We guard car parks, depots and event sites, and night posts are hard to staff.
We need an autonomous security patrol robot that runs on a methanol fuel cell. Our own workshop will assemble it and our guards will look after it.

1. Twelve robots a year. All parts together under US$30,000 a robot, and no more than US$10,000 once for tools.
2. It stands guard outdoors for 30 days on one fuel cartridge.
3. It takes the fuel cell we stock (433 × 188 × 278 mm, 9 kg, 24 V, 110 W, at least 80 cm² of air inlet) and our cartridge (285 × 370 × 395 mm, 23 kg full).
4. It patrols at 0.8 m/s or more on asphalt and short grass, turns on the spot, climbs ramps of 12 degrees, and clears 80 mm under the body.
5. It passes an opening 800 mm wide and 2,300 mm high, is no longer than 800 mm, and weighs at most 160 kg.
6. It looks like a standing guard in our red and grey. The limbs needn't move.
7. Its camera sits at least 1,700 mm up and looks all round without unwinding, at 50 degrees a second or more, and from 40 degrees down to 80 up. It sees at night and in rain.
8. It stops within 0.3 m of a command, also on the ramp, and holds there without power. It has an emergency stop button, and stops by itself for feet and drops.
9. Pushed with 120 N at 1.5 m height on level ground, it stays upright.
10. Cabinets and head to IP23. Rated power 1,100 W (drive output plus electronics) at 24 V.
11. It carries 5 kg of added sensors in the body and 1 kg on the head.
12. One guard changes the cartridge without tools. Leaking fuel must not reach the electrics.

**Design reasoning**

## What the numbers ask for

I budget 120 kg with a full cartridge, and work the drive loads at 140 kg, for added sensors and growth.

- **Ramp:** 140 × 9.81 × sin 12° = 286 N.
- **Energy:** the cartridge should give about 31 kWh, an estimate. Over 720 hours that is 43 W.
- **Push:** this is worst with an empty cartridge, at about 98 kg.
- **Tools:** US$10,000 rules out injection moulds for a human-sized body.

## Standing firm and still turning

| Choice | Taken | Loses, and why |
|---|---|---|
| Running gear | four fixed, driven wheels | two driven wheels and castors: two of the same brakes hold 245 N, under the 286 N of the ramp |
| Wheelbase | 420 mm | 550 mm: a turn on the spot needs 36 N m a wheel, over the rated 30 |
| Heavy units | battery under the floor, cartridge above it, fuel cell on top | cartridge and cell swapped: the centre of mass rises by about 48 mm, and fuel sits beside the electronics |
| Upper body | aluminium mast inside light covers | load-bearing nylon shells: about forty times less stiff than aluminium |

Turning scrubs all four tyres sideways. At a friction of 0.8, the moment is 0.8 × 1,373 N × 0.21 m = 231 N m. Over the 600 mm track that takes 27 N m a wheel, so the short wheelbase pays.

The battery hangs midway between the axles. With the centre of mass estimated at 554 mm, the robot tips forward at atan(210/554) = 21 degrees.

## Wheel units

Each wheel has a 250 W brushless motor, a 50:1 right-angle gearhead and a spring brake.

| | Needed | Given |
|---|---|---|
| Climbing | 286 N | 4 × 30 / 0.1425 = 842 N |
| Turning | 27 N m a wheel | 30 rated, 60 peak |
| Holding | 286 N | 4 × 0.35 × 50 / 0.1425 = 491 N |

The axle has its own housing with two 6205 bearings, so shocks mostly bypass the gearhead. In a turn, a wheel carries 343 N down and 274 N sideways. The outer bearing then takes about 3.0 kN, against a static rating near 7.8 kN. At the axle's 17 mm shoulder the bending stress is 49 N m / 482 mm³ = 102 MPa. C45 steel yields far above that, but this is rotating bending beside a press fit and a keyway, so fatigue has to be worked out with both notches, and tested, before release.

The drivers stop the robot at 2 m/s² on the level: 0.9² / 4 = 0.20 m, with 140 × 2 = 280 N. At 1.5 m/s² it would take 0.27 m, which leaves only 0.03 m for the command's delay. They never use more than 12 N m a wheel (337 N), because harder braking could lift the upper wheels of a light robot on the ramp. Slope speed is therefore held to 0.4 m/s, which stops in 0.22 m at 140 kg but 0.39 m at 150, so the weighed mass must set it.

## Fuel kept apart from electrics

The cartridge has a bay of its own, with gaskets under and over its walls. It slides level on two runners through the rear door, and a strap and a keeper hold it. A tray with four drains leads leaks to the ground. Fuel passes the shelf only through a valve that is closed at rest.

The fuel cell stands above, beside a closed electronics box. Slots in the floor and in the sensor strips give over 100 cm² of inlet, and two fans draw the air out.

## A mast that keeps the picture still

The mast is an 80 × 80 × 3 mm tube. With 8 kg of head one metre up, the tube alone would swing at about 24 Hz. A 50 mm tube of the same wall would give about 12 Hz, and the robot would cross that on its way to full speed, where the 15 lugs on each side of a tyre beat at 15 Hz. A frame of 40 × 20 mm tubes under the 4 mm deck leads the mast's moment to four posts.

The waist is a stack of prints on pegs, drawn down by four sprung tie rods, so it can shrink and grow. The arms are fixed to a beam on the mast.

## Looking all round on 43 watts

Pan and tilt each use a NEMA 17 stepper and a 60:1 worm stage. The worm's lead angle is 4.8 degrees, so it locks itself at a friction above about 0.08. A belt drive would need a brake or holding current day and night.

One kilogram under the camera pod, its centre up to 140 mm from the tilt axis, asks up to 1.4 N m, against 3 rated. A clutch slips at about 7 N m, an estimate, before a hand can break the teeth. A 24-way slip ring makes pan endless. Tilt runs from 45 degrees down to 90 up, between pins.

The camera pod has a wiper and the other pod eight infrared emitters. Both are aluminium, which carries the heat out.

## How twelve a year are made

| Pieces | Material | Process, and what it asks |
|---|---|---|
| Side rails, cross members | S355, S235 | laser and bend, sawn tube; welded |
| Posts | aluminium 6063-T6 | sawn slotted profile, tapped ends |
| Cabinet, shelf, bay, box | aluminium 5052-H32 | laser and bend; reliefs at corners |
| Mast, deck | aluminium 6061-T6 | sawn tube and laser-cut plate; welded |
| Roof, red panels | ASA | vacuum forming; 3 degrees of draft |
| Spill tray | HDPE | vacuum forming |
| Body covers | PA12 | nylon powder printing; 3 mm walls, no tools |
| Axles, hubs | C45 | turning; bearing seats ground |
| Pan housing, cheeks, pods | aluminium 6061-T6 | turning and milling |
| Worm, wheel | C45, phosphor bronze | turning, hobbing |

Bought units include the gearmotors, tyres, 24 V 60 Ah battery, computer, router, safety relay, contactors, sensors and camera.

## Leads

Motor leads stay low in the chassis. Head leads run inside the mast, most of them to a board in the chest and the network lead on to the router. Unplugged there, the head comes off whole. Leads enter the electronics box only by its end walls, those from mast and roof by drip loops.

## Building and servicing

1. Weld the chassis; add floor, posts and tray.
2. Fit the wheel units, and the battery from below.
3. Add the sensor ledge, fuel bay, cartridge, rear skins and door, then shelf and box.
4. Bolt on deck and mast; close the upper cabinet and roof.
5. Lower the waist and chest over the mast; add arms and head.
6. Slide in the fuel cell, fit the electronics and plug in.

What needs service goes in last. The cell leaves by a rear hatch, the electronics by the left side panel. The lower front comes off with four screws.

## Check against the brief

| Need | Verdict |
|---|---|
| 1 Cost | not costed, so parts and tools must be priced before release; printed covers, folded sheet and four simple forming moulds serve it |
| 2 30 days | missed by the sum, and to be tested; with the blue underbody lamps off, computer, router, camera, valve and night lamp average about 31 W of the 43 W, and fans, sensors, losses and patrols must share the rest; fans (4 W) and floor sensors (6 W) leave 2 W, too little, so computer and floor sensors must sleep while nothing stirs; three motion sensors in the neck and one in the rear wall wake them, as one that looks ahead would leave three sides unwatched, but how long they can sleep is not settled |
| 3 Stock units | met; both fit, inlet over 100 cm² |
| 4 Driving | speed, ramp and clearance met by calculation: 0.90 m/s, 842 N, 99 mm clear; turning isn't shown, as it takes 27 of the rated 30 N m at a friction of 0.8, so grippy asphalt draws on the peak; how long the motors bear that has to be worked out, and turning and grass to be tested |
| 5 Size, mass | met: 711 wide, 705 long, 2,060 high with the pods tilted up; 120 kg budgeted, though the parts may add up to 135 or more, and with added sensors to 141 or more, over the 140 of the drive loads, which must then be reworked; to be weighed |
| 6 Figure | met: head, chest and fixed arms, in red and grey |
| 7 Camera | met: 1,878 mm up at the steepest tilt, endless pan at 60 degrees a second, 45 down to 90 up; night and rain to be tested |
| 8 Stopping | a stop button at each end, as one at the rear is out of reach from ahead; holding met by calculation; braking takes 0.20 m by calculation, which leaves 0.10 m, or 0.11 s at full speed, for the command's delay; the stop on the ramp isn't shown until the mass is known; both to be tested, as are foot and drop sensing |
| 9 Push | not shown yet: 98 × 9.81 × 0.21 / 1.5 = 135 N at the estimated mass, but a centre of mass 23 mm off the middle, tyres' give included, brings it down to 120 N; that offset has to be worked out |
| 10 IP23, power | sealing to be tested; 4 × 250 W of drive leaves 100 W for electronics, of which computer, router, camera, lamps, valve, fans, floor sensors and amplifier can take about 77 W; steppers, coils, boards and losses must be added up before power counts as met |
| 11 Added load | the tilt drive bears 1 kg by calculation; the shelf is laid out for 50 N, to be tested; added sensors go on four M4 studs pressed into the shelf, in the 50 mm between fuel cell and right side panel, and on four blind M4 threads under the camera pod, since open holes would breach the fuel bay's roof and the sealed pod |
| 12 Cartridge | change met without tools, though the door needs its key and the full 23 kg is lifted to 215 mm, so a lifting trolley goes with each robot and brings it level with the runners; leak path to be tested |

Trade-offs I accept, unless a change is named:

- There is no bumper, suspension or anti-tip skid. Both ends need contact edges that stop the drives. Within 800 mm they can reach only 47 mm past the tyres, while the robot takes 0.20 m to stop from full speed, so their give and the speed near people have to be worked out together.
- The tray holds under 2 of the 28 litres; the drains must carry the rest. That fuel can burn, so an intrinsically safe leak sensor in the tray must shut down cell and drives and call a guard. Its barrier, a sealed way for its lead, and a place that even a small leak wets before it drains have to be worked out.
- With the deck's give, the mast may still resonate near 15 Hz. This stays open: its frequency with deck, arms and head must be worked out and measured, and the frame under the deck stiffened if it lies there.
- The infrared emitters may run too hot on their FR4 board, so the lamp needs a heat test before release, and a metal-cored board or less current if it fails.
- The 0.5 mm seam between chest wings and cover is finer than prints hold, and may need fitting by hand.

The model that follows has neither the contact edges nor the leak sensor yet. Next:

1. Redraw the chassis with edges and leak sensor, within 800 mm; release waits for this.
2. Weigh the robot, test the braking, the foot and drop sensing and the leak path, work out the push it bears on the level and on the ramp, and choose the trolley; release waits for these too.
3. Settle the sleep times, and test that the motion sensors leave no gap between them; release waits for these as well, as need 2 hangs on them.

design.py (build123d, millimetres) builds the pieces and their assembly, and ends with product, the parts list, where each made piece names the folder of its shop programs. Its other words: bodies: what moves as one, the first standing still; joins: how the copies of a body hold; joints: a tree, each at 0 in the pose drawn; stops: copies that meet at the end of a range; couples: gears, screws, belts and cables; rolls: how it runs on the floor; cables: drawn only; order: each copy with the way it comes from, and how far; show: about six seconds of the product at work; along: threaded on before the wire is fixed; carries: the load of its use; yearly: how many are made in a year; spec: the ratings, loads, sizes and flows of such a product; drives: what moves each axis; tools: tool points with their payload. Part 1 of 7:

FILE: design.py
"""A four-wheeled patrol robot with a methanol fuel cell and a pan and tilt camera head."""

import math
from functools import cache

from build123d import *


X, Y, Z = Vector(1, 0, 0), Vector(0, 1, 0), Vector(0, 0, 1)
SIDES = (1, -1)
CUT = Mode.SUBTRACT
CLEAR = {3: 3.4, 4: 4.5, 5: 5.5, 6: 6.6, 8: 9, 10: 11}  # ISO 273 clearance holes
PITCH = {3: 0.5, 4: 0.7, 5: 0.8, 6: 1, 8: 1.25, 10: 1.5}
CLINCH = {4: (5.4, 7.9, 2), 5: (6.4, 8.7, 2), 6: (8.7, 11, 4)}  # clinch nuts: hole, body, height
PILOT, SMALL_PILOT = 3.3, 2.2  # for tapping screws 4.2 and 2.9
WALL = 3  # of printed shells
PRINT_PLAY = 0.3  # on each side of what fits into a printed piece
FOAM, THICK_FOAM, DEEP_FOAM, SQUEEZED = 1.5, 3, 6, 2 / 3  # self-adhesive gaskets and what is left of them when fitted
LEAD_IN, K5, SMALL_K5 = 0.5, 0.01, 0.012  # chamfer of seats; a bearing's grip on its shaft, and a miniature bearing's
DOWEL, DOWEL_TIGHT, DOWEL_FREE = (4, 8), 3.98, 4.02  # ISO 2338, and the reamed holes in which it is pressed and slides


def corners(a, b):
    return [(s * a, e * b) for e in (-1, 1) for s in SIDES]


def ring_of(pcd, count=4, start=45):
    return [(pcd / 2 * math.cos(math.radians(start + 360 * k / count)), pcd / 2 * math.sin(math.radians(start + 360 * k / count))) for k in range(count)]


def both_halves(half):
    return [*half, *[(-u, v) for u, v in reversed(half)]]


# Wheels. Along an axle, z runs outward from the inner face of the side rail.
TYRE_D, TYRE_W, LUGS, LUG_H, LUG_W, LUG_SWEEP = 285, 84, 15, 8, 10, 33
RIM_D, RIM_LIP_D, RIM_W, RIM_DISC, RIM_BORE = 152, 176, 64, 4, 40  # six inch rim
TRACK, WHEELBASE = 600, 420
AXLE_Z = TYRE_D / 2
RAIL_X = 228
WHEEL_AT = TRACK / 2 - RAIL_X
WHEEL_BOLTS = ring_of(100)
HUB_D, HUB_BOSS_D, HUB_BORE, HUB_START, HUB_FLANGE = 120, 36, 17, 42, 8
HUB_FACE = WHEEL_AT + 2
HUB_END = HUB_FACE + RIM_DISC
CAP_D, CAP_T = 32, 3
WHEEL_BEARING = (25, 52, 15, 33.6)  # 6205: bore, outside, width, inner ring
WHEEL_BEARINGS_AT = (-17, -42)
HOUSING_D, HOUSING_L, SPIGOT_D, SPIGOT_L = 76, 52, 50, 8
HOUSING_BOLTS = ring_of(64)
BIG_SEAL, SMALL_SEAL, SEAL_AT = (25, 40, 7), (20, 35, 7), 0.5  # DIN 3760
BORE_CLIP = (55, 2, 2.15)  # DIN 472 52 x 2: groove, thickness, groove width
AXLE_D, AXLE_STEP, AXLE_COLLAR_D, AXLE_INNER_END, AXLE_TAP = 20, 18, 31, -111, 18
MOTOR_KEY = (6, 32, -79, 3.5)  # DIN 6885 A: width, length, middle, depth in the shaft
HUB_KEY = (5, 32, 59.5, 3)
GEARHEAD, GEARHEAD_L = 76, 60
MOTOR_STACK = ((66, 38, 68), (72, 68, 148), (60, 148, 178), (44, 178, 194))  # planetary stage, motor, brake, encoder: diameter, from, to
MOTOR_AXIS = -HOUSING_L - GEARHEAD_L / 2
MOTOR_SOCKET, MOTOR_SOCKET_D, MOTOR_SOCKET_H = 128, 20, 12  # one keyed socket for phases, brake and encoder; it faces the window in the rail
MOTOR_PLUG, MOTOR_PLUG_GRIP, MOTOR_OUTLET = (26, 34), 8, (18, 30, 13)  # diameter, length; the outlet's diameter, reach and height
SOCKET_MOUTH = MOTOR_AXIS + MOTOR_STACK[1][0] / 2 + MOTOR_SOCKET_H

# Chassis
CROSS_H, CROSS_W, CROSS_T, CROSS_Y, CROSS_Z = 60, 30, 2, 270, 158
CROSS_HOLES = ((12, 16, 6), (210, 8, 3))  # vents: x, z, diameter
RAIL_T, RAIL_FLANGE, RAIL_FLANGE_Y, RAIL_LOW = 5, 47, 245, 104
RAIL_WINDOW = (280, 44, 149)  # length, height, middle; the motors' plugs go in through it
FLOOR_Z, FLOOR_T, FLOOR_X, KICK_H = 196, 3, 222, 35
DECKING = FLOOR_Z + FLOOR_T

# Cabinet
CABINET_X, CABINET_Y, SKIN, LOWER_R, UPPER_R, SPLIT = 225, 275, 2, 4, 8, 0.5
LOWER_Z, LOWER_H, UPPER_Z, UPPER_H = 232, 308, 567, 370
POST, POST_X, POST_Y, POST_L, POST_TAP = 30, 208, 195, 734, 22  # 30 x 30 profile with slot 8
SLOT_W, SLOT_LIP, SLOT_DEEP, SLOT_ROOM, POST_CORE = 8, 2.2, 9, 16.5, 6.8
POSTS = corners(POST_X, POST_Y)
LOWER_SCREWS_Z, UPPER_SCREWS_Z = (300, 510), (630, 905)
LEDGE_Z, LEDGE_T, LEDGE_IN_X, LEDGE_IN_Y, LEDGE_GAP_X, LEDGE_GAP_Y = LOWER_Z + LOWER_H, 3, 176, -222, 167.5, 245
STRIP_Z, STRIP_FRONT, STRIP_REAR = LEDGE_Z + LEDGE_T, -238, 261.5
STRIP_H = UPPER_Z - STRIP_Z
STRIP_X = POST_X - POST / 2
STRIP_CABLE_X, SMALL_GROMMET = 154, (16, 10)
STRIP_SLOT, STRIP_SLOTS, STRIP_SLOT_PITCH = (40, 10), 7, 46  # cooling air comes in under the soffit
POST_INSIDE = POST_Y - POST / 2
SHELF_Z, SHELF_T, SHELF_FLANGE, SHELF_SCREW, SHELF_TONGUE = 625, 3, 28, 19, 186
SENSOR_STUDS = [(x, y) for x in (192, 211) for y in (-120, 120)]  # for added sensors, behind the right side panel and outside the fuel bay
DECK_Z, DECK_T, DECK_X, DECK_WINDOW, DECK_END_WINDOW = DECKING + POST_L, 4, 220, (64, 300, 163), (120, 64, 130)
RIB, RIB_T, RIB_X = (40, 20), 2, 96  # a frame of tubes under the deck leads the mast's moment to the posts
RIB_Z, DECK_Y, LONG_RIB_Y = DECK_Z - RIB[1] / 2, POST_Y + RIB[0] / 2, POST_Y - RIB[0] / 2
RIM_GAP = 0.5  # under the trimmed rim of a formed piece
RIM_SEAT, RIM_LIP, RIM_LEG = 2, (2.5, 6, 9), (4, 4)  # the roof's seal: its seat; its lip from, to, high; its leg to, deep
TOP_Z, TOP_UNDER, TOP_WALL, TOP_R, TOP_OPENING, DRAFT = UPPER_Z + UPPER_H + RIM_SEAT, 9, 2.8, 9, 156, 3  # the roof is a piece of its own, with a seam
ROOF_BLOCKS, ROOF_BLOCK_L, ROOF_SCREW_Z = corners(205, 240), 30, 926  # screws in the side walls pin the roof's corners down
PANEL_DEPTH, PANEL_WALL, PANEL_R, PANEL_CORNER = 24, 2.5, 6, 8
UPPER_PANEL_Z, LOWER_PANEL_Z = 559, 213
UPPER_PANEL = both_halves([(45, -68), (79, 0), (156, 0), (156, 322)])
LOWER_PANEL = both_halves([(156, 0), (156, 322), (90, 322), (57, 254)])
TONGUE_LAP = 8  # of the black plate behind the notch
UPPER_BLOCKS = [(s * 120, z) for z in (600, 845) for s in SIDES]
LOWER_BLOCKS = [(s * 120, z) for z in (262, 495) for s in SIDES]
BLOCK_D, BLOCK_L = 20, PANEL_DEPTH - PANEL_WALL + RIM_GAP
RANGER, RANGER_CAN, RANGER_PITCH, RANGER_SCREWS, RANGER_FEET = (56, 20, 8), (15, 12), 22, 24, 17
RANGER_Z, CORNER_RANGER, CORNER_RANGER_TURN = 482, (184, -249), 35
REAR_RANGER = (195, 370)  # upright
SIDE_WINDOW, SIDE_PANEL, SIDE_PANEL_Z = (336, 275), (372, 334), 757.5  # service openings in both side walls
SIDE_STUDS = corners(150, 153) + corners(30, 153)

# Rear door and rear wall
DOOR_X, DOOR_GAP, DOOR_Z, DOOR_RETURN = 165, 2, 197, 14
DOOR_H, DOOR_STOP_Y = SHELF_Z - DOOR_Z, CABINET_Y - DOOR_RETURN
DOOR_VENT, DOOR_VENTS = (40, 6), [(50 * k, z) for k in range(-2, 3) for z in (30, 44, DOOR_H - 44, DOOR_H - 30)]
HINGE, HINGE_KNUCKLE, HINGE_HOLES, HINGES_Z = (50, 24, 2), 7, (14, 15), (285, 490)
HINGE_X, HINGE_Y = DOOR_X - DOOR_GAP / 2, CABINET_Y + HINGE_KNUCKLE / 2
HINGE_SCREWS_Z = [z + e * HINGE_HOLES[1] for z in HINGES_Z for e in SIDES]
LOCK_AT, LOCK_D, LOCK_FLAT, LOCK_L, LOCK_CAM, LOCK_SQUARE = (-128, DOOR_Z + DOOR_H / 2), 19, 16, 16, 35, 6
FAN, FAN_T, FAN_HOLES, FANS_AT = 92, 25, corners(41.25, 41.25), ((74, 815), (-115, 815))
LOUVRE, LOUVRE_T, LOUVRE_LUG, BLADE_PITCH, BLADE_SLOPE, FAN_WAY = 100, 10, 3, 10, 35, 88
STOP_AT, RESET_AT, ISOLATOR_AT, INLET_AT, EXHAUST_AT, PANEL_HOLE = (-90, 895), (-150, 895), (-130, 690), (-70, 690), (115, 675), 22
CONTROLS = (STOP_AT, RESET_AT, ISOLATOR_AT, INLET_AT)
FRONT_STOP_AT = (-190, 850)  # beside the red panel
ANTENNAS, ANTENNA_STUD = ((140, 100), (-140, 100)), 12  # under the plinth

BATTERY, BATTERY_RIB, BATTERY_RIB_X = (190, 450, 92), (12, 2), 75  # it bears on two ribs, so what comes through the floor runs off its lid
BATTERY_SOCKET, BATTERY_SOCKET_Y, SOCKET_PLAY = (56, 30, 16), -203, 4  # sealed, and stands this high over the floor's underside
BATTERY_PLUG, BATTERY_PLUG_GRIP, BATTERY_OUTLET = (62, 36, 34), 8, (14, 8, 14)  # the outlets' diameter, length and distance from the middle
BATTERY_Z = FLOOR_Z - BATTERY[2]
CLAMP_T, CLAMP_PLAY, CLAMP_LIP, CLAMP_EAR, CLAMP_STUDS = 3, 0.5, 20, 24, corners(70, 243)
CLAMP_Z, CLAMP_END = BATTERY_Z - SQUEEZED * THICK_FOAM - CLAMP_T, BATTERY[1] / 2 + CLAMP_PLAY + CLAMP_T
FLOOR_SENSOR, FLOOR_SENSOR_Z, FLOOR_SENSOR_EARS, EAR_T, EAR_EDGE = (44, 20, 18), 116, 30, 5, 7
FLOOR_SENSOR_STUDS = [(s * FLOOR_SENSOR_EARS, FLOOR_SENSOR_Z) for s in SIDES]
LAMP, LAMP_Z, LAMP_SCREWS = (170, 16, 12), FLOOR_SENSOR_Z, FLOOR_SENSOR_EARS  # the same two screws hold a sensor on the outside of the rail
FLOOR_WAYS, FLOOR_GROMMET = [(s * 114, BATTERY_SOCKET_Y) for s in SIDES], (30, 24)
AIR_SLOT, AIR_X, AIR_PITCH = (48, 10), 160, 13
AIR_SLOTS = [(s * AIR_X, AIR_PITCH * k - 252) for s in SIDES for k in range(6)]

# Fuel bay. Gaskets under and over its walls shut it off from the electrics; it is aired through the door and drained through the floor.
BAY_X, BAY_FRONT, BAY_T, BAY_FLANGE, BAY_STOP, BAY_FLANGE_Y = DOOR_X, -172, 1.5, 21, 13.5, (-150, 250)
BAY_FOOT = DECKING + SQUEEZED * THICK_FOAM
BAY_H = SHELF_Z - SHELF_T - SQUEEZED * THICK_FOAM - BAY_FOOT
BAY_Z, BAY_SCREW_X, BAY_SCREWS_Y = BAY_FOOT + BAY_H / 2, 177, (-125, 235)
BAY_FEET, BAY_HEADS = [[(s * BAY_SCREW_X, y) for y in ys for s in SIDES] for ys in (BAY_SCREWS_Y, BAY_SCREWS_Y[1:])]
TRAY, TRAY_WALL, TRAY_Y, DRAIN_D = (326, 428, 16), 2.5, 44, 12
DRAINS = [(x, TRAY_Y + y) for x, y in corners(106, 197)]  # on 12 degrees, any way, a leak reaches a drain before the rim; its hose passes between battery and motor
RUNNER, RUNNER_X = (20, 400, 14), 80  # their tops lie above the tray's rim, so the cartridge slides out level
CARTRIDGE, CARTRIDGE_SHOULDER, CARTRIDGE_R, CARTRIDGE_CAP = (285, 370, 395), 345, 18, (-80, 140, 50, 40)  # the M28 cartridge; the bay also takes the older one, 420 long
BUFFER, BUFFERS_Z = (200, 25, 8), (290, 500)  # they keep the cartridge off the wall, and over the tray
CARTRIDGE_Y, CARTRIDGE_Z = BAY_FRONT + BUFFER[2] + CARTRIDGE[1] / 2, DECKING + TRAY_WALL + RUNNER[2]
STRAP_W, STRAP_T, STRAP_SLANT, STRAP_Y, STRAP_PLATE = 25, 2, 20, 108, 9
KEEPER, KEEPER_Z = (160, 40, 3), CARTRIDGE_Z + CARTRIDGE_SHOULDER + 1  # length, leg, wall; the cartridge's shoulder slides under it, and can't hop
VALVE, VALVE_AT, VALVE_BARREL = (30, 26, 45), (-48, 238), 12  # its barrel is the only way for fuel through the shelf
CELL, CELL_X, CELL_SCREWS, DUCT_SCREWS = (188, 433, 278), 74, corners(70, 150), 55
# The fuel cell stands on two runners, and slides out by a hatch over the door. Two screws hold its rear, and a pad under the deck its front
CELL_RUNNER, CELL_RUNNER_Y, CELL_HOLD_Y, CELL_SINK = (20, 6), (-165, 245), 234, 13.5
CELL_Z, CELL_HOLDS, CELL_PAD = SHELF_Z + CELL_RUNNER[1], [(CELL_X + x, CELL_HOLD_Y) for x, _ in CELL_SCREWS[:2]], (120, 24)
CELL_WAY_X, CELL_WAY_Z, CELL_LAP = (CELL_X - CELL[0] / 2 - 4, CELL_X + CELL[0] / 2 + 4), (DOOR_Z + DOOR_H + DOOR_GAP, CELL_Z + CELL[2] + 3), 20
CELL_HATCH_Y, CELL_HATCH_TOP = CABINET_Y + SQUEEZED * FOAM, CELL_WAY_Z[1] + CELL_LAP / 2
CELL_HATCH_SCREWS = [*[(x - s * CELL_LAP / 2, z) for x, s in zip(CELL_WAY_X, SIDES) for z in (644, 783, CELL_HATCH_TOP)], (CELL_X, CELL_HATCH_TOP)]
DUCT_L = CELL_HATCH_Y - FAN_T - CELL[1] / 2 - 1

# Drive electrics, on the dry side of the bay's front wall (x, z)
DRIVER, DRIVER_SCREWS, DRIVERS_AT = (150, 110, 42), corners(60, 62), [(s * 78, 345) for s in SIDES]
CONTACTOR, CONTACTOR_EARS, CONTACTOR_STUDS, CONTACTOR_STUD_L, CONTACTORS_AT = (44, 58), 28, 11, 10, ((-120, 475), (120, 475))
RESISTOR, RESISTOR_LUG, RESISTOR_REACH = (40, 12, 12), (15, 1), 29  # its lugs go on the second contactor's studs
FUSE_HOLDER, FUSE_HOLDER_EARS, FUSE_AT, MINUS_AT = (70, 30, 22), 42, (-82, 250), (82, 250)  # right by the battery's plug
WALL_EARS = [*[(place, CONTACTOR_EARS) for place in CONTACTORS_AT], *[(place, FUSE_HOLDER_EARS) for place in (FUSE_AT, MINUS_AT)]]
WALL_STUDS = [*[(x + u, z + v) for x, z in DRIVERS_AT for u, v in DRIVER_SCREWS], *[(x + s * reach, z) for (x, z), reach in WALL_EARS for s in SIDES]]

# Electronics box. Its lid faces the left side panel; no cable enters by its roof or its floor.
BOX_X, BOX_DEEP, BOX_Y, BOX_H, BOX_TAB, LID_LIP = -75, 125, 165, 260, (18, 30), 16
LID_SCREWS = [(e * (BOX_Y - 10), BOX_H / 2 + z) for e in (-1, 1) for z in (-55, 55)]
BOX_WAYS_X, BOX_GROMMET, BOX_NUTS = -85, (40, 32), (-130, 135)
BOX_WAYS = {"low": (-1, 75), "high": (-1, 185), "rear": (1, 105)}  # front or rear wall, height
BOX_UNITS = {  # middle on the back wall (y, z); width, height and depth; the way that its ears point. Each is screwed on from the lid's side.
    "Computer": ((-80, 184), (150, 110, 55), (0, 1)),
    "Router": ((57, 190), (30, 100, 70), (0, 1)),
    "Amplifier": ((86, 180), (20, 60, 45), (0, 1)),
    "Safety relay": ((122, 190), (45, 100, 110), (0, 1)),
    "Converter": ((15, 56), (30, 70, 55), (0, 1)),
    "Charge fuses": ((91, 31), (84, 46, 35), (1, 0)),
    "Service fuses": ((91, 81), (84, 46, 35), (1, 0)),
}
UNIT_EARS = {name: [(s * u * (size[0] / 2 + EAR_EDGE), s * v * (size[1] / 2 + EAR_EDGE)) for s in SIDES] for name, (_, size, (u, v)) in BOX_UNITS.items()}
UNIT_SCREWS = [(y + u, z + v) for name, ((y, z), _, _) in BOX_UNITS.items() for u, v in UNIT_EARS[name]]
PLUGS, PLUG_GRIP = {"Network plug": (12, 14, 22, 2), "Device plug": (10, 8, 22, 2), "Antenna plug": (9, 9, 18, 4), "Cell plug": (18, 18, 22, 6)}, 6  # width, height, length, corner
SOCKETS = {  # plug and place along a row: on the computer's rear end, on the router's edge that faces the lid, and on the fuel cell's rear
    "Computer": {"bus": ("Device plug", -45), "fuel cell": ("Device plug", -30), "supply": ("Device plug", -15), "sound": ("Device plug", 0), "camera": ("Device plug", 15), "microphone": ("Device plug", 30), "router": ("Network plug", 45)},
    "Router": {"supply": ("Device plug", -40), "right antenna": ("Antenna plug", -22), "left antenna": ("Antenna plug", -4), "head": ("Network plug", 16), "computer": ("Network plug", 38)},
    "Fuel cell": {"power": ("Cell plug", -44), "control": ("Cell plug", -14)},
}
CELL_SOCKETS_H = 108
BOARD_T, STANDOFF, CLINCH_STANDOFF_D = 1.6, 8, 4.2
MAIN_BOARD, MAIN_BOARD_AT, MAIN_BOARD_HOLES = (150, 100), (-80, 60), corners(70, 45)
MAIN_STANDOFFS = [(MAIN_BOARD_AT[0] + y, MAIN_BOARD_AT[1] + z) for y, z in MAIN_BOARD_HOLES]
HEAD_BOARD, HEAD_BOARD_Z, HEAD_BOARD_HOLES = (110, 90), 1450, corners(29, 40)
HOOD, HOOD_SCREWS = (122, 62, 101), [(s * 20, 58) for s in SIDES]  # width, depth and height of the head board's cover
RANGER_PLUGS = ("right ranger", "middle ranger", "left ranger", "rear right ranger", "rear left ranger")
MAIN_PLUGS = {  # keyed upright sockets, on the board
    "supply": (-62, -24), "head": (-62, -6), "relay": (-60, 12), "inlet": (-62, 28), "valve": (-54, 40), "neck": (-38, 40), "computer": (-20, 40), "head data": (-2, 40), "floor": (17, 40), "drivers": (37, 40), "rear motion": (54, 40),
    "coils": (-52, -41), "lamps": (-35, -41), **{name: (18 * k - 18, -41) for k, name in enumerate(RANGER_PLUGS)},
}
HEAD_PLUGS = {"supply": (-12, -36), "data": (12, -36), "ring": (-5, 36), "pan motor": (17, 24), "pan home": (40, 24), "tilt motor": (-27, 24)}
PLUG_H = 10

# Mast
MAST, MAST_T, MAST_L = 80, 3, 776
FOOT, FOOT_BOLTS, MAST_WAY, BONDED_SEAL = (230, 170, 10), corners(62, 62), 50, (10.7, 17, 1.5)
FOOT_Z = DECK_Z + DECK_T
MAST_Z = FOOT_Z + FOOT[2]
MAST_FRONT_WAY, MAST_REAR_WAYS = (1031, 16), ((1380, 25), (1345, 25))
CROWN, CROWN_Y, CROWN_Z, CROWN_WAY = (84, 108, 8), 12, MAST_Z + MAST_L, 40
DAMPERS, DAMPER = [(s * 27, y) for y in (-27, 55) for s in SIDES], (20, 20, 10)
BEAM_W, BEAM_H, BEAM_L, BEAM_Z, BEAM_SCREWS, ARM_SCREWS, ARM_TAP = 20, 30, 590, 1535, 22, (240, 280), 15
PAD_L, PAD_T = 64, 10
BEAM_Y = MAST / 2 + PAD_T + BEAM_W / 2
TIES, TIE_L, COLUMN_D, PEG_D, PEG_H, PEG_SOCKET = corners(95, 55), 420, 15, 10, 3, 11
TIE_SPRING, TIE_WASHER = (6.3, 12.5, 20.5), (5.3, 15, 1.2)  # pressed 4.5 from 25; the 0.9 that the prints shrink in 25 K takes a fifth off its 260 N

# Plinth and waist
PLINTH_Z, NECK_Z = TOP_Z + TOP_UNDER + TOP_WALL, 1032
PLINTH_H = NECK_Z - PLINTH_Z
PLINTH = ((0, 190, 155), (8, 190, 155), (48, 147, 140), (PLINTH_H, 137, 128))  # height, half width, half depth
NOTCH_TOP, NOTCH_FOOT, NOTCH_DEEP, NOTCH_BACK = 69, 42, 28, -100
NOSE = ((0, 80, -222, 118), (15, 76, -220, 116), (PLINTH_H - NOTCH_DEEP, 40, -141, 44))  # height, half width at the tip, tip, half width at the root
NOSE_ROOT = -136
WAIST_OPENING = 150
NECK = (49, 122, 104, 96)  # height, half width, half depth, half width of the flat front
TIERS = ((59, 129, 112, 103), (96, 142, 120, 111), (47, 153, 128, 119))
BAND_H, TIER_CORNER, TIER_R = (11, 10, 10), 34, 14
TABS = ((27, 18, 13), (39, 29, 13), (49, 39, 12))  # half width at the root and at the tip, height
APRONS = ((94, 79, 28), (108, 88, 30), (117, 100, 32))
BANDS_Z = [NECK_Z + NECK[0] + sum(BAND_H[:k]) + sum(t[0] for t in TIERS[:k]) for k in range(3)]
NECK_SENSOR, NECK_SENSOR_FRAME, NECK_SENSOR_Z = 23, 31, -1
SIDE_MOTION_Z, REAR_MOTION_AT = 24, (-190, 780)  # the same sensor in the neck's sides, and in the upper rear

# Chest; its heights count from its floor
CHEST_Z = BANDS_Z[2] + BAND_H[2] + TIERS[2][0]
CHEST_X, CHEST_Y, CHEST_H, CHEST_FLOOR = 124, 135, 346, 5
PILLAR_IN, PILLAR_FOOT_X, PILLAR_Y, PILLAR_KNEE, PILLAR_FOOT = 78, 118, -160, 32, -14
NICHE_LOW, NICHE_HIGH, NICHE_BACK, NICHE_HOLE, NICHE_LEADS = 103, 191, -90, (7, 168, 36), (-104, 138)
RED_X = 77
UPPER_BLOCK = both_halves([(RED_X, -CHEST_Y), (RED_X, -165), (64, -175)])
BOSS_X, BOSS, BOSS_PIN = 45, [(-170, 345), (-181, 345), (-200, 296), (-200, 261), (-170, 261)], (-184, 281, 13, 56)
LOWER_BLOCK = [(-CHEST_Y, NICHE_LOW), (-175, NICHE_LOW), (-185, PILLAR_KNEE), (-155, -31), (-CHEST_Y, -31)]
EYE_Z, EYE_D, EYE_Y, EYE_SCREWS, EYE_LEAD_Z = 52, 35, -160, 27, 20
RED_SCREWS = {"upper": [(s * 56, z) for z in (215, 305) for s in SIDES], "lower": [(s * 56, z) for z in (35, 80) for s in SIDES]}
HATCH, HATCH_Z, HATCH_LAP, HATCH_SCREWS = (186, 296), 170, 17, corners(102, 135)
WING_X, WING_FOOT_X, WING_KNEE, WING_EAVE, WING_RIDGE, WING_BEVEL = 218, 161, 144, 343, 376, 35
WINDOW_X, WINDOW_LOW, WINDOW_HIGH = 207, 149, 338
KNUCKLES = ((303, 333), (220, 278), (149, 160))
WING_SCREWS, WING_WAY = ((-20, 175), (95, 175), (-35, 305), (35, 305)), (-105, 235, 24)
SPEAKER_D, SPEAKER_L, SPEAKER_AT = 53, 26, (163, -62, 212)
COVER_X, COVER_FRONT, COVER_REAR, COVER_EDGE, COVER_H, COVER_BEVEL, COVER_TAPER, GROOVE_X = 159, -170, 150, 22, 56, 25, 6, 48
COVER_SCREWS, COVER_OPENING = corners(114, 118), 160
COLLAR_STEPS = ((112, 8), (104, 22), (92, 39), (76, 54))  # radius, height
COLLAR_SCREWS, COVER_UPSTAND = ring_of(186), 8

# Arms; their sizes count from the inner lower edge of the shoulder
ARM_X, ARM_Z = 219, 1486
ARM_W, ARM_STEP, ARM_STEP_Y, ARM_END_Y, ARM_BELLY_Y, ELBOW, ARM_END = 106, -23, 85, 62, 80, -115, -209
ROOT = (102, 74, 70)
WRIST = ((85, 55, -221), (61, 45, -255))  # width, half depth, lower end
TIP_D, TIP_W, TIP_X, TIP_Z, TIP_PIN_Z, TANG, TIP_HUB = 96, 38, 33, -292, -236, (20, 30), (56, 1.5)
BAND_EDGE, BAND_Y = ((137, 0), (128, 42), (115, 80)), (90, 86)
CAP_EDGE, CAP_Y = ((114, 0), (93, 46), (65, 86)), (85, 60)
SHOULDER_SCREWS, ARM_WASHER = ((-45, 22), (45, 22)), (6.4, 18, 1.6)

# Head
RISER_Z = CROWN_Z + CROWN[2] + DAMPER[1]
RISER_X, RISER_FRONT, RISER_REAR, RISER_H, RISER_FLOOR, RISER_FLANGE = 50, -48, 78, 60, 6, (75, 5)
RISER = both_halves([(RISER_X, RISER_FRONT), (RISER_X, 10), (RISER_X + 4, 18), (RISER_X + 4, RISER_REAR)])  # wider round the pan motor
# Riser and collar don't touch: a skirt on the one hangs round an upstand in the well of the other. Either may stand 5 higher or lower, and 2 aside
NECK_PLAY, NECK_GAP, NECK_LAP, NECK_WALL, WELL_DRAIN, WELL_DRAINS_Y = 5, 2, 10, 2, (8, 4), 42
FLANGE_SINKS, FLANGE_SINK = [(s * 60, 10) for s in SIDES], (7, 2)
PLATE_REAR, PLATE_PEGS, RING_WAY = 84, [(s * 66, 45) for s in SIDES], 30
RISER_WAY = (0, 42, 14)
PLATE, PLATE_T, PLATE_BOLTS, PLATE_BORE = 146, 5, corners(62, 62), 29.5
PLATE_Z = RISER_Z + RISER_H
PEDESTAL_Z = PLATE_Z + PLATE_T
PEDESTAL_D, PEDESTAL_BORE, PEDESTAL_H = 137, 121, 44
PEDESTAL_SCREWS = [p for start in (25, -25) for p in ring_of((PEDESTAL_D + PEDESTAL_BORE) / 2, 2, start)]
PEDESTAL_SIDE_SCREWS = ((-50, 15), (-37, 16.5), (-37, 23))  # angle, height
HEAD_BEARING, WORM_BEARING = (20, 32, 7, 23.8), (8, 16, 5, 10.6)  # 6804 and 688
SHAFT_CLIP = (19, 1.2, 1.3)  # DIN 471 20 x 1.2
PAN_BEARINGS_AT, PAN_SEAL_AT = (0, 22), 31.5  # above the head plate
PAN_HOUSING, PAN_HOUSING_FLANGE, PAN_HOUSING_SCREWS, PAN_HOUSING_DOWELS = (46, 39), (68, 6), ring_of(57), ring_of(57, 2, 90)
DOWEL_SLOT = (5, 4.05)  # in the head plate, along the line of the housing's dowels: the rear one places the housing, the front one only clocks it
SHAFT_D, SHAFT_BORE, TILT_BORE, FLAT, FLAT_L = 20, 12, 10, 1, 6
SHAFT_SEAT, SHAFT_FREE = SHAFT_D + K5, SHAFT_D - 0.02  # a shaft is tight only under its bearings
SPINDLE_END, SPINDLE_FLANGE, SPINDLE_SCREWS, SPINDLE_PILOT = -42, (50, 40, 45), ring_of(38), 8
DISC_D, DISC_T, DISC_SKIRT = 150, 8, 3
DISC_Z = PEDESTAL_Z + SPINDLE_FLANGE[2]
TILT_H, TILT_POSE = 73, 6
TILT_Z = DISC_Z + DISC_T + TILT_H
CHEEK_X, CHEEK_T, CHEEK_FOOT, CHEEK_Y, CHEEK_TOP, CHEEK_SCREWS, CHEEK_DOWELS, CHEEK_BORE = 38, 10, 34, 47, 33, 24, 12, 28.5
SHELL_SCREWS = ((-32, 23), (32, 23))
BARREL_D, BARREL_X, TOWER_D, SHELL_JOINS, SEAM_BEAD = 140, 68.5, 136, ((57, -47), (33, 56)), (2.5, 1.2)
SEAM_CHANNEL, SEAM_BOSS = 6.5, 12  # each seam screw lies in an open channel, and its boss walls that in right to the skin
TILT_SHAFT_X, TILT_WAY, POD_SCREW_X, POD_FLAT_L = 93, (19, 30, 8), 79.5, 7
O_RING, O_RING_X, O_RING_GROOVE = (17, 1.5), 74, (17.7, 2)  # seals each pod on the shaft
POD_X, POD_D, POD_REAR, POD_FACE, POD_CAP, POD_FLANGE, BREATHER_AT = 109.5, 79, 55, -82, 10, 10, 25
POD_SEAMS, POD_SEAM = (35, 54), (1.5, 0.5)  # two rings round each pod: where they start; width, depth
POD_BORE, POD_RING, POD_RECESS = 73, (44, -13, 17), 78  # the thick ring takes the tilt shaft: bore, from, to
BEZEL_D, BEZEL_W, BEZEL_T, BEZEL_EDGE, BEZEL_SCREWS, BEZEL_SINK, BEZEL_RECESS = 93, 80, 8, 1.5, corners(33.5, 24), (6, 2.5), (36, 5, 3)
BEZEL_SPIGOT, BEZEL_TAP = (POD_BORE - 0.1, 4), 6.5
CAMERA_GLASS, LAMP_GLASS, GLASS_T, GLASS_SEAT, CAMERA_SCREWS = 40, (66, 60), 2, 2, 26
LAMP_BOARD_D, LAMP_BOARD_HOLES = 72, ((32, 0), (-32, 0))
EMITTERS, LENS_D, LAMP_PLUG = [(0, 0), *ring_of(41, 7, 90)], 14, (0, 10)
WIPER_Z, WIPER_POSE, WIPER_SEAT, WIPER_CASE, BLADE = -30, 32, 4, (12, 10, 24), (12, 46)
LEAF, LEAF_Z, LEAF_BEND, LEAF_ROOT, LEAF_SLOPE, LEAF_FREE = (5, 0.3), 6.5, 3, 8, 15, 6  # the wiper's arm is bent 6 degrees further than it sits, and presses with 1 N
BLADE_PIN, BLADE_ROCK, LEAF_EYE, LEAF_CURL, HOLDER_CHEEK = (2.5, 8), 1, 2.6, 270, 1.5  # the blade rocks on a pin in the arm's eye
# A tail on the hub meets a pin at each end of the sweep. The wiper parks against the first, and counts from there
WIPER_PIN, WIPER_PIN_HOLE, WIPER_STOP_R, WIPER_TAIL = (2, 8), 1.98, 8.5, (10, 4, 3.5)
WIPER_SWEEP = 180 - 2 * WIPER_POSE
WIPER_STOP_TURN = math.radians(WIPER_POSE) - math.asin((WIPER_TAIL[1] + WIPER_PIN[0]) / 2 / WIPER_STOP_R)
WIPER_STOPS = [(-s * WIPER_STOP_R * math.cos(WIPER_STOP_TURN), WIPER_Z - WIPER_STOP_R * math.sin(WIPER_STOP_TURN)) for s in SIDES]
SHIELD_R, SHIELD_T, SHIELD_RISE, SHIELD_SKIRT, SHIELD_ARC, SHIELD_L, SHIELD_Y, SHIELD_SCREWS = 45.5, 1.5, 7, 16, 142, 180, -15, 30

# Worm stage of pan and tilt. z counts from the face that it is screwed to; along the worm, from its middle to the motor.
# The wheel is hobbed without a throat, then run in with its worm and greased
MODULE, TEETH, WORM_D, BACKLASH = 0.8, 60, 9.6, 0.03
WORM_LEAD = math.pi * MODULE
WORM_X, WORM_H = (MODULE * TEETH + WORM_D) / 2, 22.5
GEAR_W = 8
# Slip clutch, from the wheel's middle: two nested disc springs press the wheel on a collar that is fast on the shaft. 2030 N give about 7 N m, against the drive's 5.
# They work on the level part of their curve: 0.15 more or less of travel changes the force by under 7%.
CLUTCH_D, CLUTCH_T, CLUTCH_HUB_D, CLUTCH_START, CLUTCH_SCREW, CLUTCH_RELIEF = 48, 4, 29, -15, -11.5, (26, 0.5)
DISC_SPRING, SPRING_FREE, SPRING_TRAVEL, SUPPORT_RING = (20.4, 40, 1), 2.3, 0.95, (20.1, 28, 2)  # DIN 2093 C; DIN 988
SPRING_FITTED = SPRING_FREE - SPRING_TRAVEL
SPRING_END = GEAR_W / 2 + SPRING_FITTED + DISC_SPRING[2]
CLUTCH_END = SPRING_END + SUPPORT_RING[2]
CLUTCH_GROOVES = (CLUTCH_START - SHAFT_CLIP[1], CLUTCH_END + SHAFT_CLIP[1] - SHAFT_CLIP[2])  # each circlip bears on the outer flank
FLAG_R, FLAG, FLAG_HOLE = 19.5, (2, 12), 1.98
# A pin in the tilt collar meets two in the cheek, 5 degrees past each end of the range. The tilt is homed upward from the lower one.
TILT_RANGE, STOP_R, STOP_PIN_AT, STOP_PINS_L = (45, -90), 20.5, 8, (12, 24)
STOP_PIN = ring_of(2 * STOP_R, 1, STOP_PIN_AT)[0]
TILT_STOPS = [ring_of(2 * STOP_R, 1, STOP_PIN_AT + end + s * (5 + 2 * math.degrees(math.asin(DOWEL[0] / 2 / STOP_R))))[0] for s, end in zip(SIDES, TILT_RANGE)]
WORM_THREAD, WORM_NECK_D, WORM_COLLAR_D, WORM_BORE, WORM_BORE_END = 8, 7.4, 12, 5.1, 13.5
DRIVE_PIN, DRIVE_PIN_AT = (2, 10), (3.02, 19)  # it lies across the flat of the motor's shaft, which floats in the worm
CARRIER_W, CARRIER_FOOT, LUGS_AT, CARRIER_END, MOTOR_FACE, MOTOR_LUG_W, FAR_LUG_W = 35, 4, (-23, 24), -31, 32, 42, 20
WORM_BEARINGS_AT, WORM_SHIM = (-28, 24.5), (13, 15.8, 0.5)  # the shim is picked to leave 0.02 of end float
# The carrier swings on a dowel; an eccentric bush round the screw by the motor sets the mesh, by 0.3 either way.
CARRIER_SCREWS, CARRIER_DOWEL = [(WORM_X + 12, e * 14) for e in SIDES], (WORM_X + 12, 21)
ECCENTRIC, ECCENTRIC_HEAD, ECCENTRIC_SLOT = (7, 0.5), (8, 2), (8.2, 7.05)
STEPPER, STEPPER_L, STEPPER_PILOT, STEPPER_SHAFT, STEPPER_HOLES = 42.3, 40, (22, 2), (5, 18), corners(15.5, 15.5)  # NEMA 17
HOME_SCREWS = [(-FLAG_R, e * 9.5) for e in SIDES]
CHEEK_TAPS = {4: [(-x, y) for x, y in CARRIER_SCREWS] + list(SHELL_SCREWS), 3: [(-x, y) for x, y in HOME_SCREWS]}
CHEEK_PINS = [(-x, y) for x, y in (CARRIER_DOWEL, *TILT_STOPS)]
CHEEK_FEET, DISC_DOWELS = corners(CHEEK_X + CHEEK_T / 2, CHEEK_SCREWS), corners(CHEEK_X + CHEEK_T / 2, CHEEK_DOWELS)
SLIP_RING, SLIP_FLANGE, SLIP_SCREWS, SLIP_ROTOR = (22, 40), (44, 2.5), 17.5, (7.8, 17)  # a capsule of 24 ways; its tail hangs in the crown's way
BRACKET_H, BRACKET_T, BRACKET_LEGS = 46, 4, [(-36, e * 20) for e in SIDES]  # hangs the slip ring under the head plate
RING_Z = PLATE_Z - BRACKET_H


# Features that the pieces share
def facing(point, way=Z, x=None):
    """The place at point whose z points along way."""
    return Location(Plane(origin=tuple(point), z_dir=way, x_dir=x or (Y if abs(Vector(way).X) > 0.9 else X)))


def slab(xs, ys, zs, mode=Mode.ADD):
    with Locations((sum(xs) / 2, sum(ys) / 2, sum(zs) / 2)):
        Box(abs(xs[1] - xs[0]), abs(ys[1] - ys[0]), abs(zs[1] - zs[0]), mode=mode)


def pegs(points, way, d, length, mode=Mode.ADD):
    with Locations(*[facing(p, way) for p in points]):
        Cylinder(d / 2, length, align=(Align.CENTER, Align.CENTER, Align.MIN), mode=mode)


def holes(points, way, d, depth):
    pegs(points, way, d, depth, CUT)


def level(points, z):
    return [(x, y, z) for x, y in points]


def upright(points, y):
    return [(x, y, z) for x, z in points]


def sideways(points, x):
    return [(x, y, z) for y, z in points]


def outline(points, radius=0, inset=0):
    with BuildSketch() as sketch:
        with BuildLine():
            Polyline(*points, close=True)
        make_face()
        if inset:
            offset(amount=-inset, kind=Kind.INTERSECTION)
        if radius:
            fillet(sketch.vertices(), radius)
    return sketch.sketch


def prism(sketch, axis, start, end, mode=Mode.ADD):
    """Extrudes along an axis; the sketch's u and v are the two other axes in alphabetical order."""
    plane = {"x": Plane.YZ.offset(start), "y": Plane.XZ.offset(-start), "z": Plane.XY.offset(start)}[axis]
    extrude(plane * sketch, amount=end - start, dir={"x": X, "y": Y, "z": Z}[axis], mode=mode)


def turned(profile, mode=Mode.ADD):
    """Revolves a list of (diameter, z) about z."""
    revolve(Plane.XZ * outline([(d / 2, z) for d, z in profile]), Axis.Z, mode=mode)


def shell(builder, radius, opening=None):
    """Rounds the edges of the body so far and hollows it; opening picks the faces that stay open."""
    solid = builder.part.solid()
    mouths = list(opening(solid.faces())) if opening else []
    room = solid - solid.offset_3d(mouths, -WALL, kind=Kind.INTERSECTION) if mouths else solid.offset_3d([], -WALL, kind=Kind.INTERSECTION)
    rim = [e for f in mouths for e in f.edges()]
    fillet([e for e in builder.edges() if not any(e.is_same(r) for r in rim)], radius)
    add(room, mode=CUT)


def bent(path, t, r):
    """The section of a strip that lies on the left of path; r is the inner radius of its bends."""
    points = [Vector(p) for p in path]
    normals = [Z.cross((b - a).normalized()) for a, b in zip(points, points[1:])]
    other = [p + (m + n) * (t / (1 + m.dot(n))) for p, m, n in zip(points, normals[:1] + normals, normals + normals[-1:])]
    lefts = [m.cross(n).Z > 0 for m, n in zip(normals, normals[1:])]
    with BuildSketch() as section:
        with BuildLine():
            FilletPolyline(*points, radius=[r + t if left else r for left in lefts])
            FilletPolyline(*other, radius=[r if left else r + t for left in lefts])
            Line(points[0], other[0])
            Line(points[-1], other[-1])
        make_face()
    return section.sketch


def rounded(w, h, r, at=(0, 0)):
    with BuildSketch() as sketch:
        with Locations(at):
            RectangleRounded(w, h, r)
    return sketch.sketch


def slots(points, size):
    with BuildSketch() as sketch, Locations(*points):
        SlotOverall(*size)
    return sketch.sketch


def foam_frame(outside, inside, thickness, points=(), d=0):
    """A flat gasket between two outlines, with holes."""
    with BuildPart() as gasket:
        prism(outside, "z", 0, thickness)
        prism(inside, "z", 0, thickness, CUT)
        if points:
            holes(level(points, 0), Z, d, thickness)
    return gasket.part


def drawn_tray(points, corner, depth, radius, inset=0):
    """A formed shape that stands on z = 0, with draft and a round top edge; with inset, its inside."""
    with BuildPart() as tray:
        with BuildSketch():
            add(outline(points, corner))
            if inset:
                offset(amount=-inset)
        extrude(amount=depth - inset, taper=DRAFT)
        fillet(tray.faces().sort_by(Axis.Z)[-1].edges(), radius - inset)
    return tray.part


def oblong(half_x, half_y):
    return both_halves([(half_x, -half_y), (half_x, half_y)])


# Plinth and waist
def columns(z0, z1, reach, socket=True):
    """Four columns round the tie rods, webbed to the side walls; each has a peg that enters the piece above."""
    for x, y in TIES:
        slab((x, math.copysign(reach, x)), (y - WALL / 2, y + WALL / 2), (z0, z1))
    pegs(level(TIES, z0), Z, COLUMN_D, z1 - z0)
    pegs(level(TIES, z1), Z, PEG_D, PEG_H)
    if socket:
        holes(level(TIES, z0), Z, PEG_SOCKET, PEG_H + 0.5)
    holes(level(TIES, z0), Z, CLEAR[5], z1 - z0 + PEG_H)


def notch(grow=0.0):
    slope = (NOTCH_TOP - NOTCH_FOOT) / NOTCH_DEEP
    return outline(both_halves([(NOTCH_FOOT, -NOTCH_DEEP), (NOTCH_TOP + 10 * slope, 10)]), inset=-grow)


@cache
def plinth_body(inset=0):
    with BuildPart() as body:
        for k, (z, half_x, half_y) in enumerate(PLINTH):
            with BuildSketch(Plane.XY.offset(z - (0, inset / 2, 0, inset)[k])):
                RectangleRounded(2 * (half_x - inset), 2 * (half_y - inset), 6 - inset)
        loft(ruled=True)
    return body.part


def make_plinth():
    with BuildPart() as plinth:
        add(plinth_body())
        fillet(plinth.faces().sort_by(Axis.Z)[-1].edges(), 3)
        prism(Pos(0, PLINTH_H) * notch(), "y", -PLINTH[0][2], NOTCH_BACK, CUT)
        with BuildPart(mode=CUT):
            add(plinth_body(WALL + 1))
            prism(Pos(0, PLINTH_H) * notch(WALL), "y", -PLINTH[0][2], NOTCH_BACK + WALL, CUT)
        prism(rounded(WAIST_OPENING, WAIST_OPENING, 12), "z", PLINTH_H - 2 * WALL, PLINTH_H, CUT)
        slab((-NECK_SENSOR / 2 - 2, NECK_SENSOR / 2 + 2), (NOTCH_BACK - 1, 0), (PLINTH_H - 18, PLINTH_H), CUT)  # room for the neck sensor
        for s in SIDES:  # what rains into the open chest runs out here
            slab((s * 40, s * 70), (PLINTH[0][2] - 2 * WALL, PLINTH[0][2]), (0, 4), CUT)
        columns(0, PLINTH_H, PLINTH[-1][1] - WALL, socket=False)
    return plinth.part


def make_plinth_nose():
    def body(inset, mode):
        sections = [Pos(0, 0, z - (0, inset, 2 * inset)[k]) * outline(both_halves([(tip_x - inset, tip + inset), (root_x - 2 * inset, NOSE_ROOT)])) for k, (z, tip_x, tip, root_x) in enumerate(NOSE)]
        loft(sections, ruled=True, mode=mode)

    with BuildPart() as nose:
        body(0, Mode.ADD)
        fillet([e for e in nose.edges() if 1 < e.center().Z < NOSE[-1][0] - 1 and e.center().Y < NOSE_ROOT - 1], 5)
        body(WALL + 1, CUT)
        add(plinth_body(), mode=CUT)
    return nose.part

def tier_outline(tier, inset=0):
    _, half_x, half_y, flat = tier
    half = [(flat, -half_y), (half_x, TIER_CORNER - half_y), (half_x, half_y - TIER_CORNER), (flat, half_y)]
    return outline(both_halves(half), max(TIER_R - inset, 2), inset)


def tab(k, grow=0.0):
    root, tip, high = TABS[k]
    return outline(both_halves([(root + grow, 0), (tip + grow, high + grow)]))


def motion_window(u, v):
    return rounded(NECK_SENSOR + 2 * PRINT_PLAY, NECK_SENSOR + 2 * PRINT_PLAY, 1, (u, v))


def make_neck():
    high, half_x, half_y, _ = NECK
    with BuildPart() as neck:
        prism(tier_outline(NECK), "z", 0, high)
        prism(tier_outline(NECK, WALL), "z", 0, high, CUT)
        prism(notch(-0.5), "y", -half_y, WALL - half_y)  # the tongue that fills the plinth's notch
        prism(motion_window(0, NECK_SENSOR_Z), "y", -half_y, WALL - half_y, CUT)
        prism(motion_window(0, SIDE_MOTION_Z), "x", -half_x, half_x, CUT)
        columns(0, high, half_x - 1)
    return neck.part


def waist_tier(k):
    high, half_x, half_y, _ = TIERS[k]
    with BuildPart() as tier:
        prism(tier_outline(TIERS[k]), "z", 0, high)
        chamfer(tier.faces().sort_by(Axis.Z)[0].edges(), 1)
        prism(tier_outline(TIERS[k], WALL), "z", 0, high, CUT)
        if k == len(TIERS) - 1:  # a lid closes the corners that the chest leaves free
            prism(tier_outline(TIERS[k], 1), "z", high - WALL, high)
            prism(rounded(2 * CHEST_X - 10, 2 * half_y - 20, 20), "z", high - WALL, high, CUT)
        prism(tab(k, 1), "y", -half_y, half_y, CUT)
        columns(0, high, half_x - 1)
    return tier.part


def waist_band(k):
    high, above, below = BAND_H[k], TIERS[k], (NECK, *TIERS)[k]
    root, tip, drop = APRONS[k]
    with BuildPart() as apron:
        prism(outline(both_halves([(root, 0), (tip, -drop)])), "y", -above[2], -below[2] - 0.3)
        prism(outline([(-above[2], 0), (-below[2] - 3, -drop), (0, -drop), (0, 0)]), "x", -root, root, Mode.INTERSECT)
        prism(Pos(0, high) * tab(k), "y", -above[2], 2 * WALL - above[2])
    with BuildPart() as band:
        prism(tier_outline(above), "z", 0, high)
        prism(tier_outline(below, WALL + 1), "z", 0, high, CUT)
        add(apron.part)
        add(mirror(apron.part, Plane.XZ, mode=Mode.PRIVATE))  # the rear apron
        columns(0, high, below[1] - 1)
    return band.part


def make_lower_tier():
    return waist_tier(0)


def make_middle_tier():
    return waist_tier(1)


def make_upper_tier():
    return waist_tier(2)


def make_lower_band():
    return waist_band(0)


def make_middle_band():
    return waist_band(1)


def make_upper_band():
    return waist_band(2)


# Chest
def screw_bosses(points, way, length, depth=None):
    """Bosses for tapping screws that enter at points."""
    pegs(points, way, 10, length)
    holes(points, way, PILOT, depth or length)


def beam_way(start, end, z, play=2.5):
    """The play takes up what the eight pieces below add to the chest's height."""
    slab((start, end), (BEAM_Y - BEAM_W / 2 - play, BEAM_Y + BEAM_W / 2 + play), (z - BEAM_H / 2 - play, z + BEAM_H / 2 + play), CUT)


def make_chest():
    tier_front = -TIERS[2][2] - 0.5
    with BuildPart() as pillar:
        prism(outline([(tier_front, CHEST_H), (PILLAR_Y, CHEST_H), (PILLAR_Y, PILLAR_KNEE), (-CHEST_Y, PILLAR_FOOT), (tier_front, PILLAR_FOOT)]), "x", PILLAR_IN, CHEST_X)
        prism(outline([(PILLAR_IN, PILLAR_FOOT), (PILLAR_FOOT_X, PILLAR_FOOT), (CHEST_X, CHEST_H), (PILLAR_IN, CHEST_H)]), "y", PILLAR_Y, 0, Mode.INTERSECT)
        shell(pillar, 2, lambda faces: faces.sort_by(Axis.Z)[-1:])
    with BuildPart() as chest:
        add(pillar.part)
        add(mirror(pillar.part, Plane.YZ, mode=Mode.PRIVATE))
        slab((-CHEST_X, CHEST_X), (-CHEST_Y, CHEST_Y), (0, CHEST_H))
        slab((WALL - CHEST_X, CHEST_X - WALL), (WALL - CHEST_Y, CHEST_Y - WALL), (CHEST_FLOOR, CHEST_H), CUT)
        prism(rounded(WAIST_OPENING, WAIST_OPENING, 12), "z", 0, CHEST_FLOOR, CUT)
        pegs(level(TIES, 0), Z, COLUMN_D + 3, CHEST_FLOOR + 3)
        holes(level(TIES, 0), Z, PEG_SOCKET, PEG_H + 0.5)
        holes(level(TIES, 0), Z, CLEAR[5], CHEST_FLOOR + 3)
        slab((WALL - RED_X, RED_X - WALL), (-CHEST_Y, WALL - CHEST_Y), (NICHE_LOW, NICHE_HIGH), CUT)
        holes(upright(RED_SCREWS["upper"] + RED_SCREWS["lower"], -CHEST_Y), Y, CLEAR[4], WALL)
        holes([(0, -CHEST_Y, EYE_LEAD_Z)], Y, 16, WALL)
        prism(rounded(*HATCH, 12, (0, HATCH_Z)), "y", CHEST_Y - WALL, CHEST_Y, CUT)  # service opening
        screw_bosses([(x, CHEST_Y, HATCH_Z + z) for x, z in HATCH_SCREWS], -Y, 13)
        for x, y in COVER_SCREWS:
            slab((x, math.copysign(CHEST_X - 1, x)), (y - 5, y + 5), (CHEST_H - 16, CHEST_H))
        screw_bosses(level(COVER_SCREWS, CHEST_H), -Z, 16)
        for s in SIDES:
            screw_bosses(sideways(WING_SCREWS, s * CHEST_X), X * -s, 13)
            holes(sideways([WING_WAY[:2]], s * CHEST_X), X * -s, WING_WAY[2], WALL)
        beam_way(-CHEST_X, CHEST_X, BEAM_Z - CHEST_Z)
    return chest.part


def make_chest_niche():
    face = WALL - CHEST_Y
    with BuildPart() as niche:
        slab((-RED_X, RED_X), (face, NICHE_BACK + WALL), (NICHE_LOW - WALL, NICHE_HIGH + WALL))
        slab((-RED_X - 8, RED_X + 8), (face, face + WALL), (NICHE_LOW - 11, NICHE_HIGH + 11))  # bonding flange
        slab((WALL - RED_X, RED_X - WALL), (face, NICHE_BACK), (NICHE_LOW, NICHE_HIGH), CUT)
        holes(upright([NICHE_HOLE[:2]], NICHE_BACK), Y, NICHE_HOLE[2], WALL)
        holes(sideways([NICHE_LEADS], -RED_X), X, 8, 2 * RED_X)
    return niche.part


def make_upper_chest_block():
    pin_y, pin_z, pin_d, pin_x = BOSS_PIN
    with BuildPart() as boss:
        prism(outline(BOSS), "x", -BOSS_X, BOSS_X)
        shell(boss, 2.5, lambda faces: faces.sort_by(Axis.Y)[-1:])
        for s in SIDES:
            pegs([(s * (BOSS_X - 1), pin_y, pin_z)], X * s, pin_d, pin_x - BOSS_X + 1)
    with BuildPart() as block:
        prism(outline(UPPER_BLOCK), "z", NICHE_HIGH, CHEST_H - 0.5)
        shell(block, 2, lambda faces: faces.sort_by(Axis.Y)[-1:])
        add(boss.part)
        slab((WALL - BOSS_X, BOSS_X - WALL), (BOSS[1][0] + 4, BOSS[0][0]), (BOSS[-1][1] + WALL, BOSS[0][1] - 5), CUT)
        screw_bosses(upright(RED_SCREWS["upper"], -CHEST_Y), -Y, 38, 14)
    return block.part


def make_lower_chest_block():
    with BuildPart() as body:
        prism(outline(LOWER_BLOCK, inset=1), "x", -RED_X, RED_X)
    with BuildPart() as bosses:
        pegs(upright(RED_SCREWS["lower"], -CHEST_Y - 1), -Y, 10, 60)
        pegs([(s * EYE_SCREWS, EYE_Y, EYE_Z) for s in SIDES], -Y, 8, 30)
        add(body.part, mode=Mode.INTERSECT)
    with BuildPart() as block:
        prism(outline(LOWER_BLOCK), "x", -RED_X, RED_X)
        shell(block, 5, lambda faces: faces.sort_by(Axis.Y)[-1:])
        add(bosses.part)
        screw_bosses(upright(RED_SCREWS["lower"], -CHEST_Y), -Y, 14)
        holes([(s * EYE_SCREWS, EYE_Y, EYE_Z) for s in SIDES], -Y, SMALL_PILOT, 10)
        holes([(0, EYE_Y, EYE_Z)], -Y, EYE_D, 40)
    return block.part
